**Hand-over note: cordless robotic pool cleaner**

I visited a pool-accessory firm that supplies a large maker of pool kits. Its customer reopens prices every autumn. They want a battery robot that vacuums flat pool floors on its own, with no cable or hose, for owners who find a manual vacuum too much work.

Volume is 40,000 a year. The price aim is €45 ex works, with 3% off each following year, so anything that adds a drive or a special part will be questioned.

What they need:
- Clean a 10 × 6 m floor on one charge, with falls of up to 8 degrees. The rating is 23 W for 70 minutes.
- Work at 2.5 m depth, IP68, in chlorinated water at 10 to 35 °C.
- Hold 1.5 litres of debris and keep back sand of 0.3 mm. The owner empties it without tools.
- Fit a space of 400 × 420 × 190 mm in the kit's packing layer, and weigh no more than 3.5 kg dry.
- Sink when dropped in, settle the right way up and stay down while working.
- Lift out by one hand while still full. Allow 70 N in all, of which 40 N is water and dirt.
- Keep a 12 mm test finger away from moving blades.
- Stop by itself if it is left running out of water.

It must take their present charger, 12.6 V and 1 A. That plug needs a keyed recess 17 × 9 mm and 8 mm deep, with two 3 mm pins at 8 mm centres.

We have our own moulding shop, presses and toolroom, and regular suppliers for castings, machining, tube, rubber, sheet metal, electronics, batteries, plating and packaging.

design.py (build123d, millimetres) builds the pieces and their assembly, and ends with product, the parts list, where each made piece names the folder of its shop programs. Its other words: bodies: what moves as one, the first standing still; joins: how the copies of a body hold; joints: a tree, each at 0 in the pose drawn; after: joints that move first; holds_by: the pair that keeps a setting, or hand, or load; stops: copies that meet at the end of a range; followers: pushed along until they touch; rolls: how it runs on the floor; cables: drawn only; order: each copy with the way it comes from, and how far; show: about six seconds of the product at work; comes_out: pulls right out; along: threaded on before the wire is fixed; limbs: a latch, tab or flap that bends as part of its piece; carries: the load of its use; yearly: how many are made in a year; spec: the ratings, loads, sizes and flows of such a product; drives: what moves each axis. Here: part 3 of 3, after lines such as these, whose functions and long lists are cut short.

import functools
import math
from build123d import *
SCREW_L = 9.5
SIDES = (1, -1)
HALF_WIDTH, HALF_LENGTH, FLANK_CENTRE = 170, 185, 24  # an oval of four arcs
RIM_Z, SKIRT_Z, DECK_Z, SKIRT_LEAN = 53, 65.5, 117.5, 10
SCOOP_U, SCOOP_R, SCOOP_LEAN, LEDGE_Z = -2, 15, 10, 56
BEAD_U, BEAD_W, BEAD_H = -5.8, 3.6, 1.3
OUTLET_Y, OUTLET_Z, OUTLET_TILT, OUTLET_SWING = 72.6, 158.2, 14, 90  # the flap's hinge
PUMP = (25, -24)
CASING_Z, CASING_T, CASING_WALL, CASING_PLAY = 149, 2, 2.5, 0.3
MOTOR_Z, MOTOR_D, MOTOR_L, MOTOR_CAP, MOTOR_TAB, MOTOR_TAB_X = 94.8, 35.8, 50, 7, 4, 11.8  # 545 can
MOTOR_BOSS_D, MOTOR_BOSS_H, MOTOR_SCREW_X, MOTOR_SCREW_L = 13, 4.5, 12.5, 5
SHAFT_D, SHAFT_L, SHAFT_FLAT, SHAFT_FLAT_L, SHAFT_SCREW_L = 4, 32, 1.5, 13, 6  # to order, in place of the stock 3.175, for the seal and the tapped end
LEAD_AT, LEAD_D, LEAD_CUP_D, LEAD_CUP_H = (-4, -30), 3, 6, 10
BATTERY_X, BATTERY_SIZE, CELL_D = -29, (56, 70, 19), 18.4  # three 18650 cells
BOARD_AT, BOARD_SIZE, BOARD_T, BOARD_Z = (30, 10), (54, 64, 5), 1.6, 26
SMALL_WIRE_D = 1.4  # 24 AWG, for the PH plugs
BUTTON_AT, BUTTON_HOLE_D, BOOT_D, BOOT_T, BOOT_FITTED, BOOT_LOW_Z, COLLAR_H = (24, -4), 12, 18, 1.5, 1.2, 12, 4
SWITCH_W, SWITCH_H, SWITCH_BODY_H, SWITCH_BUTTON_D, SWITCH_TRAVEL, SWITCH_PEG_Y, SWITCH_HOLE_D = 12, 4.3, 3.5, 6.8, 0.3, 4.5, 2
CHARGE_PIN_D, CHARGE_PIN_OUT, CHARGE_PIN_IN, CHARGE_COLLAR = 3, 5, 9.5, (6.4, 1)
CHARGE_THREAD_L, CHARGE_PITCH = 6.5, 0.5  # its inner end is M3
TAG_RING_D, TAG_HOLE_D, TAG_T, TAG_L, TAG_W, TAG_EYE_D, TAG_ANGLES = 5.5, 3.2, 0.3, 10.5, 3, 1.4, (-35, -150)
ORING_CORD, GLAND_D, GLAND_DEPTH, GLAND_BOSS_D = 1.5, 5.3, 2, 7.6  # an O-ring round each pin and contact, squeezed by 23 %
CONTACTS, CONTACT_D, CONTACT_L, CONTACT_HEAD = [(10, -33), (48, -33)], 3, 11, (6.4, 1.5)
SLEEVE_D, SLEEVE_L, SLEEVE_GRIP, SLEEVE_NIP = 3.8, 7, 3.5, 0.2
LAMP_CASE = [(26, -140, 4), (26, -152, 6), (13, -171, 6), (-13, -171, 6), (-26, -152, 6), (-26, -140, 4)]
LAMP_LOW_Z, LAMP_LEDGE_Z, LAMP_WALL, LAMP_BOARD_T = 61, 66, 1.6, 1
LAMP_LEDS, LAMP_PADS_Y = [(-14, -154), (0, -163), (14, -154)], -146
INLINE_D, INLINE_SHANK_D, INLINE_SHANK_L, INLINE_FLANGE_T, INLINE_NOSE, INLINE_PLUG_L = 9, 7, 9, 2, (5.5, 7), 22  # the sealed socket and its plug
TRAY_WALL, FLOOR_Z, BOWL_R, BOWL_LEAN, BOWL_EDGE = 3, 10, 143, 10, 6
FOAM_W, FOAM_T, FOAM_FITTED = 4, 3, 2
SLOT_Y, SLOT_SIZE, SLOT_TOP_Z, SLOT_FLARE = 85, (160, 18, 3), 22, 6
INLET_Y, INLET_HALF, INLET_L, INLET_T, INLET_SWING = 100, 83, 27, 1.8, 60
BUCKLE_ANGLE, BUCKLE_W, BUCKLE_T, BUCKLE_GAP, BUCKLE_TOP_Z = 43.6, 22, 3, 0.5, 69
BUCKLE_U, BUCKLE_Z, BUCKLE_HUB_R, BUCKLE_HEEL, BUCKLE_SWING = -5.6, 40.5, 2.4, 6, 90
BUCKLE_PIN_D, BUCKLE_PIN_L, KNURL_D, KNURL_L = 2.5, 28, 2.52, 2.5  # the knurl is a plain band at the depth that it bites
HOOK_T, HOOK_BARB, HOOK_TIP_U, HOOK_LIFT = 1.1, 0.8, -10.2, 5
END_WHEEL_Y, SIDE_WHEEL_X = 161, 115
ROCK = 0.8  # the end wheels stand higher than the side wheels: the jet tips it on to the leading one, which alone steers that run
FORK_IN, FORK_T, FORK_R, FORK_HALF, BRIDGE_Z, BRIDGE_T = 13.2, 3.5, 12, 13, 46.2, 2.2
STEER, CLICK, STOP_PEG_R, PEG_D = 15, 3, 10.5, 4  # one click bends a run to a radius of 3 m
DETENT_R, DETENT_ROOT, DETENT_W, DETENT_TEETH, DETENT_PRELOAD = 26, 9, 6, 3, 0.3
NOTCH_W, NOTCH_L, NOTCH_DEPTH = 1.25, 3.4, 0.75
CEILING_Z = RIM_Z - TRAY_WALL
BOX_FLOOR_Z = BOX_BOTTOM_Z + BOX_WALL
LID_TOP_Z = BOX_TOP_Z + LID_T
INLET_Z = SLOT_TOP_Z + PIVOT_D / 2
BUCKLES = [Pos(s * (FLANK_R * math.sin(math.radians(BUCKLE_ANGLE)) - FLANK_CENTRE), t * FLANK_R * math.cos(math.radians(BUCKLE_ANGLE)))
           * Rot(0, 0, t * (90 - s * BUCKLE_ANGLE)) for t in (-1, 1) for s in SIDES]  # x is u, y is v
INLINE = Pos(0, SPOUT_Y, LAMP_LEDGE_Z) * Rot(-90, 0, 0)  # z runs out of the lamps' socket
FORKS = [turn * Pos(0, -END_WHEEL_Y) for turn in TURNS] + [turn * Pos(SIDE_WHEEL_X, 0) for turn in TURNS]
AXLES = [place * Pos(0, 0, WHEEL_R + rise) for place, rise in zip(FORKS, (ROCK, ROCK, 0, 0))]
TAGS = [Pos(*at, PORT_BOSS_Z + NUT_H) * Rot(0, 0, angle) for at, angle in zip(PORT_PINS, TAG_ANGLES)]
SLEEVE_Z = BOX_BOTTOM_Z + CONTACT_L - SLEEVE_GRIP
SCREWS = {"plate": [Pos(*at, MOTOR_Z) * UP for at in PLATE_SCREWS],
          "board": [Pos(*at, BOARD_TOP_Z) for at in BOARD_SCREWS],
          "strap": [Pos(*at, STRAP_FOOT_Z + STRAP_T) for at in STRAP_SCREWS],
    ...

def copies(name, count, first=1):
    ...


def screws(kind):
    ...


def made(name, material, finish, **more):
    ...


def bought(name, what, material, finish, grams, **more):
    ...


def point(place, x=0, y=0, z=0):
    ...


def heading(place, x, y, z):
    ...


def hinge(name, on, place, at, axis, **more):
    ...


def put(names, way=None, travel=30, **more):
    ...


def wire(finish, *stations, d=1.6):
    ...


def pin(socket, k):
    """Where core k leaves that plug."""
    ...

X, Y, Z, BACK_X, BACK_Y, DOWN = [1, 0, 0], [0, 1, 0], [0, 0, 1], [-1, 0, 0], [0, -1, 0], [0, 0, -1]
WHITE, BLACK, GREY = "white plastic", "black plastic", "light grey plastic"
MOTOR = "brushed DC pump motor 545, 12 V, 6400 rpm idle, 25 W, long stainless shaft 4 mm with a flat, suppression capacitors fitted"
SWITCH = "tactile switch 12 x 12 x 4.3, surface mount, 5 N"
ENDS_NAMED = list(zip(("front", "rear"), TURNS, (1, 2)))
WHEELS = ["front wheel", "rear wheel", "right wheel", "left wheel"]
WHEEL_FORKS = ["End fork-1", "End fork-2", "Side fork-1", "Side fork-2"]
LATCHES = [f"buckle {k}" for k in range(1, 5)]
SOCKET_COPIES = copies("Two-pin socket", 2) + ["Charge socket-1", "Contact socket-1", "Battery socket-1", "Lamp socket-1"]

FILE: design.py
PLUG_COPIES = copies("Two-pin plug", 2) + ["Charge plug-1", "Contact plug-1", "Battery plug-1", "Lamp plug-1"]
TAB_Z = MOTOR_Z - MOTOR_L - MOTOR_TAB / 2
TAB_XS = [PUMP[0] + s * MOTOR_TAB_X for s in SIDES]
BATTERY_TOP = BOX_FLOOR_Z + BATTERY_SIZE[2]
CORE_Z = (LAMP_LOW_Z + LAMP_LEDGE_Z - LAMP_BOARD_T) / 2
FOAM = f"self-adhesive sealing strip {FOAM_W} x {FOAM_T}, soft semi-closed EPDM foam, 5 kPa, cut to length"
PUMP_SPEED = 4200 * 6  # degrees a second under load

product = {
    "name": "Cordless robotic pool cleaner",
    "yearly": 40000,
    "pieces": {
        **made("Tray", "ABS", BLACK), **made("Dome", "ABS", WHITE), **made("Handle", "ABS", WHITE), **made("Handle liner", "ABS", WHITE),
        **made("Turret", "ABS", "#0c0c0c plastic"), **made("Outlet flap", "ABS", WHITE), **made("Pump casing", "ABS", BLACK),
        **made("Buckle", "acetal (POM)", WHITE), **made("Lamp window", "PC", "#2a2a2e plastic"), **made("Lamp board", "FR4", "green plastic"),
        **made("Sealed box", "ABS", GREY), **made("Box lid", "ABS", GREY), **made("Lid seal", "silicone", "#d9722b rubber"),
        **made("Motor plate", "galvanised steel DX51D", "zinc steel"), **made("Impeller", "PP-GF30", "#2f6db5 plastic"),
        **made("Battery pad", "foam", "black rubber"), **made("Battery strap", "ABS", BLACK), **made("Control board", "FR4", "green plastic"),
        **made("Button boot", "silicone", "black rubber"), **made("Boot ring", "ABS", GREY), **made("Port plug", "silicone", "black rubber"),
        **made("Charging pin", "brass C260", "gold",
               threads=[{"male": True, "d": CHARGE_PIN_D, "pitch": CHARGE_PITCH, "from": [0, 0, CHARGE_PIN_IN - CHARGE_THREAD_L], "to": [0, 0, CHARGE_PIN_IN]}]),
        **made("Water contact", "stainless steel 316", "stainless steel"),
        **made("Filter frame", "PP", GREY), **made("Filter mesh", "fabric", "white fabric"),  # nylon gauze with openings of 0.2, as a plain sheet
        **made("Inlet flap", "acetal (POM)", BLACK), **made("Brush strip", "rubber EPDM", "black rubber"),
        **made("Ballast", "mild steel S235", "zinc steel"), **made("Ballast cover", "ABS", BLACK),
        **made("Drain valve", "silicone", "black rubber"), **made("Drain gauze", "fabric", "white fabric"),
        **made("End fork", "acetal (POM)", BLACK), **made("Side fork", "acetal (POM)", BLACK), **made("Wheel", "acetal (POM)", BLACK), **made("Axle pin", "acetal (POM)", BLACK),
        **bought("Pump motor", MOTOR, "steel", "zinc steel", 185,
                 threads=[{"male": False, "d": 3, "pitch": 0.5, "from": [s * MOTOR_SCREW_X, 0, 0], "to": [s * MOTOR_SCREW_X, 0, -4]} for s in SIDES]),
        **bought("Pump motor shaft", MOTOR, "stainless steel 316", "stainless steel", 8,
                 threads=[{"male": False, "d": 2, "pitch": 0.4, "from": [0, 0, SHAFT_L], "to": [0, 0, SHAFT_L - SHAFT_SCREW_L]}]),
        **bought("Shaft seal", "rotary shaft seal 4 x 10 x 4, two lips, stainless spring, FKM, greased", "rubber FKM", "black rubber", 0.5),
        **bought("Battery pack", "lithium-ion battery pack 3 x 18650, 11.1 V 2.6 Ah, with protection board and thermistor", "steel", "#2b62c4 plastic", 150),
        **bought("Buckle pin", f"knurled hinge pin {BUCKLE_PIN_D} x {BUCKLE_PIN_L} for plastics, stainless", "stainless steel 316", "stainless steel", 1.1),
        **bought("Contact sleeve", f"slotted crimp socket for a {CONTACT_D} mm pin, sprung", "brass", "brass", 0.3, flexible=True),
        **bought("Solder tag", "solder tag M3, straight, gold plated", "brass", "gold", 0.1),  # tags and nuts are plated like the pins that they clamp
        **bought("Rim seal", FOAM, "foam", "black rubber", 1.4), **bought("Collar seal", FOAM, "foam", "black rubber", 0.7),

        **bought("Lead socket", "sealed push-fit panel socket, 4 pins moulded in, keyed, IP68", "PVC", BLACK, 1),
        **bought("Lead plug", "sealed push-fit plug moulded on its lead, 4 pins, keyed, IP68", "PVC", BLACK, 2),
        **bought("Desiccant bag", "silica gel bag 2 g, self-adhesive", "card", "white paint", 2),
        **bought("Lamp potting", "epoxy potting resin", "epoxy", BLACK, 7), **bought("Lead potting", "epoxy potting resin for the lead", "epoxy", BLACK, 0.3),
        **bought("Two-pin socket", "JST XH socket B2B-XH-A, 3 A", "PA6", WHITE, 0.3), **bought("Two-pin plug", "JST XH plug XHP-2, 3 A", "PA6", WHITE, 0.2),
        **bought("Charge socket", "JST PH socket B2B-PH-K, 2 A", "PA6", WHITE, 0.15), **bought("Charge plug", "JST PH plug PHR-2, 2 A", "PA6", WHITE, 0.1),
        **bought("Contact socket", "JST PH socket B3B-PH-K, 2 A", "PA6", WHITE, 0.2), **bought("Contact plug", "JST PH plug PHR-3, 2 A", "PA6", WHITE, 0.15),
        **bought("Battery socket", "JST XH socket B3B-XH-A, 3 A", "PA6", WHITE, 0.4), **bought("Battery plug", "JST XH plug XHP-3, 3 A", "PA6", WHITE, 0.3),
        **bought("Lamp socket", "JST XH socket B4B-XH-A, 3 A", "PA6", WHITE, 0.5), **bought("Lamp plug", "JST XH plug XHP-4, 3 A", "PA6", WHITE, 0.4),
        **bought("Power switch", SWITCH, "PA6", BLACK, 0.85), **bought("Power switch button", SWITCH, "acetal (POM)", GREY, 0.1),
        "Screw": {"bought": f"TAPPING 2.9x{SCREW_L}", "material": "stainless steel 316", "finish": "stainless steel"},
        "O-ring": {"bought": f"ORING {CONTACT_D}x{ORING_CORD}", "material": "rubber EPDM", "finish": "black rubber"},
        "Pin nut": {"bought": "ISO4035 M3 gold plated", "material": "brass", "finish": "gold"},
        "Motor screw": {"bought": f"ISO7045 M3x{MOTOR_SCREW_L} with thread lock", "material": "stainless steel 316", "finish": "stainless steel"},
        "Impeller screw": {"bought": f"ISO7045 M2x{SHAFT_SCREW_L} with thread lock", "material": "stainless steel 316", "finish": "stainless steel"},
    },
    "bodies": {
        "tray": ["Tray-1"],
        "top": [f"{name}-1" for name in ("Dome", "Turret", "Pump casing", "Lamp window", "Lamp board", "Lamp potting", "Sealed box", "Box lid", "Lid seal", "Lead potting", "Motor plate",
                                         "Battery pack", "Battery pad", "Battery strap", "Desiccant bag", "Control board", "Power switch", "Button boot", "Boot ring", "Port plug",
                                         "Lead socket", "Lead plug", "Collar seal")]
        + [c for name in ("Handle", "Handle liner", "Pump motor", "Shaft seal", "Charging pin", "Solder tag", "Water contact", "Contact sleeve") for c in copies(name, 2)]
        + [c for name in ("Motor screw", "O-ring", "Pin nut") for c in copies(name, 4)] + SOCKET_COPIES + PLUG_COPIES + [c for kind in SCREWS for c in screws(kind)],
        "power button": ["Power switch button-1"],
        **{f"{end} pump": [f"Pump motor shaft-{k}", f"Impeller-{k}", f"Impeller screw-{k}"] for end, _, k in ENDS_NAMED},
        **{f"{end} outlet": [f"Outlet flap-{k}"] for end, _, k in ENDS_NAMED},
        **{f"{end} inlet": [f"Inlet flap-{k}"] for end, _, k in ENDS_NAMED},
        **{f"{end} fork": [f"End fork-{k}", f"Axle pin-{k}"] for end, _, k in ENDS_NAMED},
        **{name: [f"Wheel-{k}"] for k, name in enumerate(WHEELS, 1)},
        **{name: [f"Buckle-{k}"] for k, name in enumerate(LATCHES, 1)},
    },
    "joins": [
        *[join for k in (1, 2) for join in (
            [f"Handle liner-{k}", f"Handle-{k}", "glue"], [f"Outlet flap-{k}", "Turret-1", "snap"], [f"Inlet flap-{k}", "Tray-1", "snap"],
            [f"End fork-{k}", "Tray-1", "snap"], [f"Side fork-{k}", "Tray-1", "snap"], [f"Brush strip-{k}", "Tray-1", "snap"],
            [f"Shaft seal-{k}", "Box lid-1", "press"], [f"Water contact-{k}", "Sealed box-1", "glue"], [f"Contact sleeve-{k}", f"Water contact-{k}", "clamp"],
            [f"Ballast cover-{k}", "Tray-1", "weld"], [f"Drain valve-{k}", "Tray-1", "snap"], [f"Drain gauze-{k}", "Tray-1", "glue"])],
        *[[f"Buckle pin-{k}", "Tray-1", "press"] for k in range(1, 5)],
        # An axle's barb springs through the wheel's bore too, but catches only behind the fork; the wheel runs free on it
        *[[f"Axle pin-{k}", other, "snap"] for k, fork in enumerate(WHEEL_FORKS, 1) for other in (fork, f"Wheel-{k}")],
        *[[part, "Control board-1", "solder"] for part in SOCKET_COPIES + ["Power switch-1"]],
        *[[a, b, "press"] for a, b in zip(PLUG_COPIES, SOCKET_COPIES)],  # they hold by their contacts and a detent
        ["Filter frame-1", "Filter mesh-1", "overmould"], ["Filter frame-1", "Tray-1", "rests"],
        ["Rim seal-1", "Tray-1", "glue"], ["Collar seal-1", "Sealed box-1", "glue"],
        ["Lead socket-1", "Lamp potting-1", "glue"], ["Lead plug-1", "Lead socket-1", "press"],
        ["Boot ring-1", "Sealed box-1", "weld"], ["Port plug-1", "Sealed box-1", "press"],
        ["Lamp potting-1", "Lamp window-1", "glue"], ["Lamp potting-1", "Lamp board-1", "glue"], ["Lead potting-1", "Box lid-1", "glue"],
        ["Desiccant bag-1", "Battery pack-1", "glue"], ["Battery pad-1", "Battery strap-1", "glue"],
    ],
    "joints": [
        *[hinge(name, "tray", place, (BUCKLE_U, 0, BUCKLE_Z), Y, range=[0, BUCKLE_SWING], after={f"hook {k}": HOOK_LIFT}, holds_by=[f"Buckle-{k}", "Dome-1"])
          for k, (name, place) in enumerate(zip(LATCHES, BUCKLES), 1)],
        {"name": "lift", "type": "slide", "on": "tray", "moves": "top", "at": [0, 0, RIM_Z], "axis": Z, "range": [0, 90], "comes_out": True,
         "after": {name: BUCKLE_SWING for name in LATCHES}, "holds_by": "hand"},
        {"name": "power button", "type": "slide", "on": "top", "moves": "power button", "at": [*BUTTON_AT, BOARD_Z - SWITCH_H], "axis": Z, "range": [0, SWITCH_TRAVEL],
         "holds_by": ["Power switch-1", "Power switch button-1"]},
        *[joint for end, turn, k in ENDS_NAMED for joint in (
            hinge(f"{end} pump", "top", turn, (*PUMP, MOTOR_Z), Z),
            hinge(f"{end} outlet", "top", turn, (0, -OUTLET_Y, OUTLET_Z), BACK_X, range=[0, OUTLET_SWING], holds_by="load"),
            hinge(f"{end} inlet", "tray", turn, (0, -INLET_Y, INLET_Z), X, range=[0, INLET_SWING], holds_by="load"),
            hinge(f"{end} fork", "tray", turn, (0, -END_WHEEL_Y, CEILING_Z), Z, range=[-STEER, STEER], holds_by=[f"End fork-{k}", "Tray-1"]))],
        *[hinge(name, on, place, (0, 0, 0), X) for name, on, place in zip(WHEELS, ("front fork", "rear fork", "tray", "tray"), AXLES)],
    ],
    "stops": [
        *[{"joint": name, "at": BUCKLE_SWING, "between": [f"Buckle-{k}", "Tray-1"]} for k, name in enumerate(LATCHES, 1)],
        *[{"joint": f"{end} {what}", "at": at, "between": [f"{piece}-{k}", other]} for end, _, k in ENDS_NAMED
          for what, piece, other, ends in (("outlet", "Outlet flap", "Turret-1", (0, OUTLET_SWING)), ("inlet", "Inlet flap", "Tray-1", (0, INLET_SWING)), ("fork", "End fork", "Tray-1", (-STEER, STEER)))
          for at in ends],
    ],
    "limbs": [
        *[{"name": f"hook {k}", "of": f"Buckle-{k}", "box": [[HOOK_TIP_U - 1, -BUCKLE_W, LEDGE_Z], [-0.2, BUCKLE_W, LEDGE_Z + 4]],
           "at": point(place, -0.2, 0, LEDGE_Z + BEAD_H + HOOK_T / 2), "axis": heading(place, *Y), "range": [0, HOOK_LIFT]} for k, place in enumerate(BUCKLES, 1)],
        *[{"name": f"{end} detent", "of": f"End fork-{k}", "box": [[-DETENT_W / 2 - 0.5, DETENT_ROOT, BRIDGE_Z - 1], [DETENT_W / 2 + 0.5, DETENT_R + NOTCH_L, RIM_Z]],
           "at": point(FORKS[k - 1], 0, DETENT_ROOT, BRIDGE_Z + ROCK + BRIDGE_T / 2), "axis": heading(turn, *BACK_X), "range": [0, 4]} for end, turn, k in ENDS_NAMED],
    ],
    "followers": [{"joint": f"{end} detent", "between": [f"End fork-{k}", "Tray-1"], "toward": -1} for end, _, k in ENDS_NAMED],
    # The peak is what the controller's limit of 3 A gives.
    "drives": [{"joint": f"{end} pump", "by": [f"Pump motor-{k}", f"Pump motor shaft-{k}"], "rated": 0.034, "peak": 0.05, "speed": PUMP_SPEED} for end, _, k in ENDS_NAMED],
    "rolls": {"along": Y, "wheels": [[name, f"Wheel-{k}"] for k, name in enumerate(WHEELS, 1)]},
    # Rails: battery 11.1 V (12.6 V full), 2.1 A running and 3 A at most, through the 3 A fuse F1; the motors' rail from it through switch Q3; 3.3 V, 30 mA, from regulator U2.
    # Charger 12.6 V, 1 A, through the two-way switch Q4, which the controller U1 closes only while the pack's thermistor reads 0 to 45 C.
    # Front motor: MOSFET Q1, plug J4. Rear motor: MOSFET Q2, plug J5. Both return through shunt R1, by which U1 limits the current; no brakes, no encoders.
    # Battery and its thermistor: J1. Charging pins: J2. Water contacts, which stop the motors in air: J3, with its middle pin left empty. Three lamps: J6.
    # The accelerometer U3, on the board, feels the landing and the knock at a wall. The power switch SW1, a jam or a reset of U1 opens Q3 as well as Q1 and Q2.
    "cables": [
        # The leads to the motors and lamps have a service loop, so that they are plugged in while a fixture holds the lid clear and tipped aside.
        wire("red", (pin("front motor", 0), Z), ((45, 9.5, 86), (-1, -0.5, 0)), ((TAB_XS[0], 6, 58), DOWN), ((TAB_XS[0], -6, TAB_Z), BACK_Y), ((TAB_XS[0], PUMP[1] + 1.8, TAB_Z), BACK_Y)),
        wire("black", (pin("front motor", 1), Z), ((33, 13, 86), (-1, -0.3, 0)), ((TAB_XS[1], 2, 58), DOWN), ((TAB_XS[1], -10, TAB_Z), BACK_Y), ((TAB_XS[1], PUMP[1] + 1.8, TAB_Z), BACK_Y)),
        wire("red", (pin("rear motor", 0), Z), ((30, 23, 84), BACK_X), ((6, -PUMP[1], 58), DOWN), ((-5, -PUMP[1], TAB_Z), BACK_X), ((0.25 - TAB_XS[1], -PUMP[1], TAB_Z), BACK_X)),
        wire("black", (pin("rear motor", 1), Z), ((30, 28, 86), BACK_X), ((6, 31, 58), DOWN), ((-6, 33, TAB_Z), BACK_X), ((-28, 34.5, TAB_Z), BACK_X), ((-TAB_XS[0], 1.8 - PUMP[1], TAB_Z), BACK_Y)),
        *[wire(colour, ((-12, 2 * k - 6, BATTERY_TOP), Z), ((-2, 2.3 * k + 3.5, 47), (1, 0.8, 0)), (pin("battery", k), DOWN)) for k, colour in enumerate(("red", "yellow", "black"))],
        wire("red", (point(TAGS[1], TAG_L, 0, TAG_T), Z), ((24, -34, 34), (1, 0.3, 0)), ((39, -32, 34), X), ((50, -24, 39), (0.3, 1, 0.6)), ((52, -12.5, 43), Y), (pin("charge", 0), DOWN), d=SMALL_WIRE_D),
        wire("black", (point(TAGS[0], TAG_L, 0, TAG_T), Z), ((50, -27, 41), (0.4, 1, 0.6)), ((52, -12, 45.5), Y), (pin("charge", 1), DOWN), d=SMALL_WIRE_D),
        wire("blue", ((*CONTACTS[0], SLEEVE_Z + SLEEVE_L), Z), ((17, -40, 36), (1, -0.4, 0)), ((46, -41, 36), X), ((53.5, -24, 46), (0, 1, 0.5)), ((53.5, -5, 48), Y), (pin("water", 0), DOWN), d=SMALL_WIRE_D),
        wire("blue", ((*CONTACTS[1], SLEEVE_Z + SLEEVE_L), Z), ((55, -26, 39.5), (0.5, 1, 0.9)), ((57, -3, 50.5), Y), (pin("water", 2), DOWN), d=SMALL_WIRE_D),
        # Four cores in one sheath, which is opened inside the lid's resin so that no water creeps along it; they fan out to the board's plug
        wire("grey", (pin("lamps", 1.5), Z), ((24, 24, 64), (-0.5, -1, 0.1)), ((0, 6, 66), (-1, -0.7, 0)), ((-24, -16, 60), (-0.2, -1, -0.1)), ((-14, -31, 62), (1, -0.2, 0.5)),
             ((*LEAD_AT, 78), Z), ((*LEAD_AT, LID_TOP_Z - 1), Z),
             ((LEAD_AT[0], -40.5, 112), BACK_Y), ((LEAD_AT[0], -60, 110), (0, -1, -0.3)), ((-2, -78, 86), DOWN), (point(INLINE, z=INLINE_FLANGE_T + INLINE_PLUG_L), BACK_Y), d=LEAD_D),
        # The socket's four cores run through the resin to the lamp board's pads, drawn as one
        wire("grey", (point(INLINE, z=-INLINE_SHANK_L), BACK_Y), ((0, LAMP_CASE[0][1], CORE_Z), BACK_Y), ((0, LAMP_PADS_Y, LAMP_LEDGE_Z - LAMP_BOARD_T), Z), d=2),
    ],
    "order": [
        {"group": "board", "steps": [put("Control board-1"), put(SOCKET_COPIES, Z), put(["Power switch-1", "Power switch button-1"], DOWN)]},
        {"group": "strap", "steps": [put("Battery strap-1"), put("Battery pad-1", DOWN)]},
        {"group": "motors", "steps": [put("Motor plate-1"), *[put([f"Pump motor-{k}", f"Pump motor shaft-{k}"], DOWN, 50) for k in (1, 2)], put(copies("Motor screw", 4), Z)]},
        {"group": "lamps", "steps": [put("Lamp window-1"), put("Lead socket-1", Y), put("Lamp board-1", DOWN), put("Lamp potting-1", in_place="poured")]},
        # The free end of the lamps' lead is potted through the lid, and the board's plug is then crimped on
        {"group": "lid", "steps": [put("Box lid-1"), put(copies("Shaft seal", 2), Z), put("Lead potting-1", in_place="poured"), put("@motors", DOWN, 50), put(screws("plate"), DOWN, 70)]},
        # The tags are soldered to their leads before they go in
        {"group": "drive unit", "steps": [
            put("Sealed box-1"), put(copies("O-ring", 4), DOWN), put(copies("Charging pin", 2), DOWN), put(copies("Water contact", 2), DOWN), put(copies("Contact sleeve", 2), Z, 100),
            put(copies("Pin nut", 2), Z, 100), put(copies("Solder tag", 2), Z, 100), put(copies("Pin nut", 2, 3), Z, 100),
            put("Button boot-1", Z, 100), put("Boot ring-1", Z, 100),
            put("Battery pack-1", Z, 100), put("@strap", Z, 100), put(screws("strap"), Z, 100), put("Desiccant bag-1", Z, 100),
            put("@board", Z, 100), put(screws("board"), Z, 100), put(PLUG_COPIES, Z, 100),
            put("Lid seal-1", Z), put("@lid", Z, 80), put(screws("lid"), Z), put(copies("Impeller", 2), Z), put(copies("Impeller screw", 2), Z), put("Port plug-1", DOWN),
            put("Collar seal-1", DOWN, 90)]},
        *[{"group": f"handle {k}", "steps": [put(f"Handle-{k}"), put(f"Handle liner-{k}", DOWN, 70)]} for k in (1, 2)],
        {"group": "top", "steps": [
            put("Dome-1"), *[put(f"@handle {k}", Z) for k in (1, 2)], put(screws("handle"), DOWN, 60),
            put("Pump casing-1", Z, 40), put("Turret-1", Z, 50), put(screws("turret"), DOWN, 110),
            *[put(f"Outlet flap-{k}", Z, 40) for k in (1, 2)], put("@drive unit", DOWN, 110), put(screws("box"), DOWN, 100), put("@lamps", DOWN, 40), put(screws("lamp"), DOWN),
            put("Lead plug-1", path=[[0, 10, 0], [0, 0, -70]])]},
        *[{"group": f"wheel unit {k}", "steps": [put(fork), put(f"Wheel-{k}", DOWN, 40), put(f"Axle pin-{k}", heading(place, *X), 45)]}
          for k, (fork, place) in enumerate(zip(WHEEL_FORKS, FORKS), 1)],
        {"group": "filter", "steps": [put("Filter mesh-1"), put("Filter frame-1", Z, 5)]},  # the frame is moulded over the gauze
        put("Tray-1"), put(copies("Ballast", 2), DOWN, 35), put(copies("Ballast cover", 2), DOWN, 15),
        *[put(f"@wheel unit {k}", DOWN, 60) for k in range(1, 5)], put(copies("Brush strip", 2), DOWN, 15), put(copies("Drain valve", 2), DOWN, 15),
        put(copies("Drain gauze", 2), Z, 50), put(copies("Inlet flap", 2), Z, 45), put("Rim seal-1", Z, 15),
        put("@filter", Z, 20), put("@top", Z, 90),
        # The buckles are pinned to the bare tray while open, and only shut here
        *[step for k, place in enumerate(BUCKLES, 1) for step in (
            put(f"Buckle-{k}", DOWN, 20, turn={"at": point(place, BUCKLE_U, 0, BUCKLE_Z), "axis": heading(place, *Y), "angle": BUCKLE_SWING - 10}),
            put(f"Buckle pin-{k}", heading(place, *Y), BUCKLE_PIN_L + 4))],
    ],
    "show": [
        {"light": True, "move": {"power button": SWITCH_TRAVEL}, "seconds": 0.2},
        {"move": {"power button": 0, "rear pump": 720, "rear outlet": 75, "front inlet": 50, "rear inlet": 50}, "seconds": 0.5},
        {"move": {"rear pump": 3600, "roll": -300}, "seconds": 1.3, "steady": True},
        {"move": {"rear outlet": 0, "front pump": 720, "front outlet": 75}, "seconds": 0.6},
        {"move": {"front pump": 3600, "roll": 0}, "seconds": 1.3, "steady": True},
        {"move": {"front outlet": 0, "front inlet": 0, "rear inlet": 0, "front fork": CLICK, **{f"hook {k}": HOOK_LIFT for k in range(1, 5)}}, "seconds": 0.6},
        {"move": {name: BUCKLE_SWING for name in LATCHES}, "seconds": 0.6},
        {"move": {"lift": 90, **{f"hook {k}": 0 for k in range(1, 5)}}, "seconds": 1},
    ],
    "carries": [{"on": ["Tray-1"], "newtons": 40}],  # the water and dirt in it when it is set down on the pool's edge
    "spec": {
        "size": [2 * HALF_WIDTH, 2 * HALF_LENGTH, None],
        "grams": 3000, "volts": 11.1, "watts": 23, "run_hours": 1.17, "ip": 68, "depth_m": 2.5, "use": "wet, outdoor",
        "loads": [{"in": "Sealed box-1", "bar": 0.25}, {"on": "Handle-1", "newtons": 70, "way": Z}],  # at full depth; lifted full by one handle
        "flows": [{"of": "water", "bar": 0.05, "in": [0, -SLOT_Y, FLOOR_Z + 3], "out": point(turn, 0, -OUTLET_Y + 3, CASING_Z - 10), "bore": 8,  # between the guard bars
                   "open": {"front inlet": INLET_SWING, "rear inlet": INLET_SWING, f"{end} outlet": 75}} for end, turn, _ in ENDS_NAMED],
    },
}
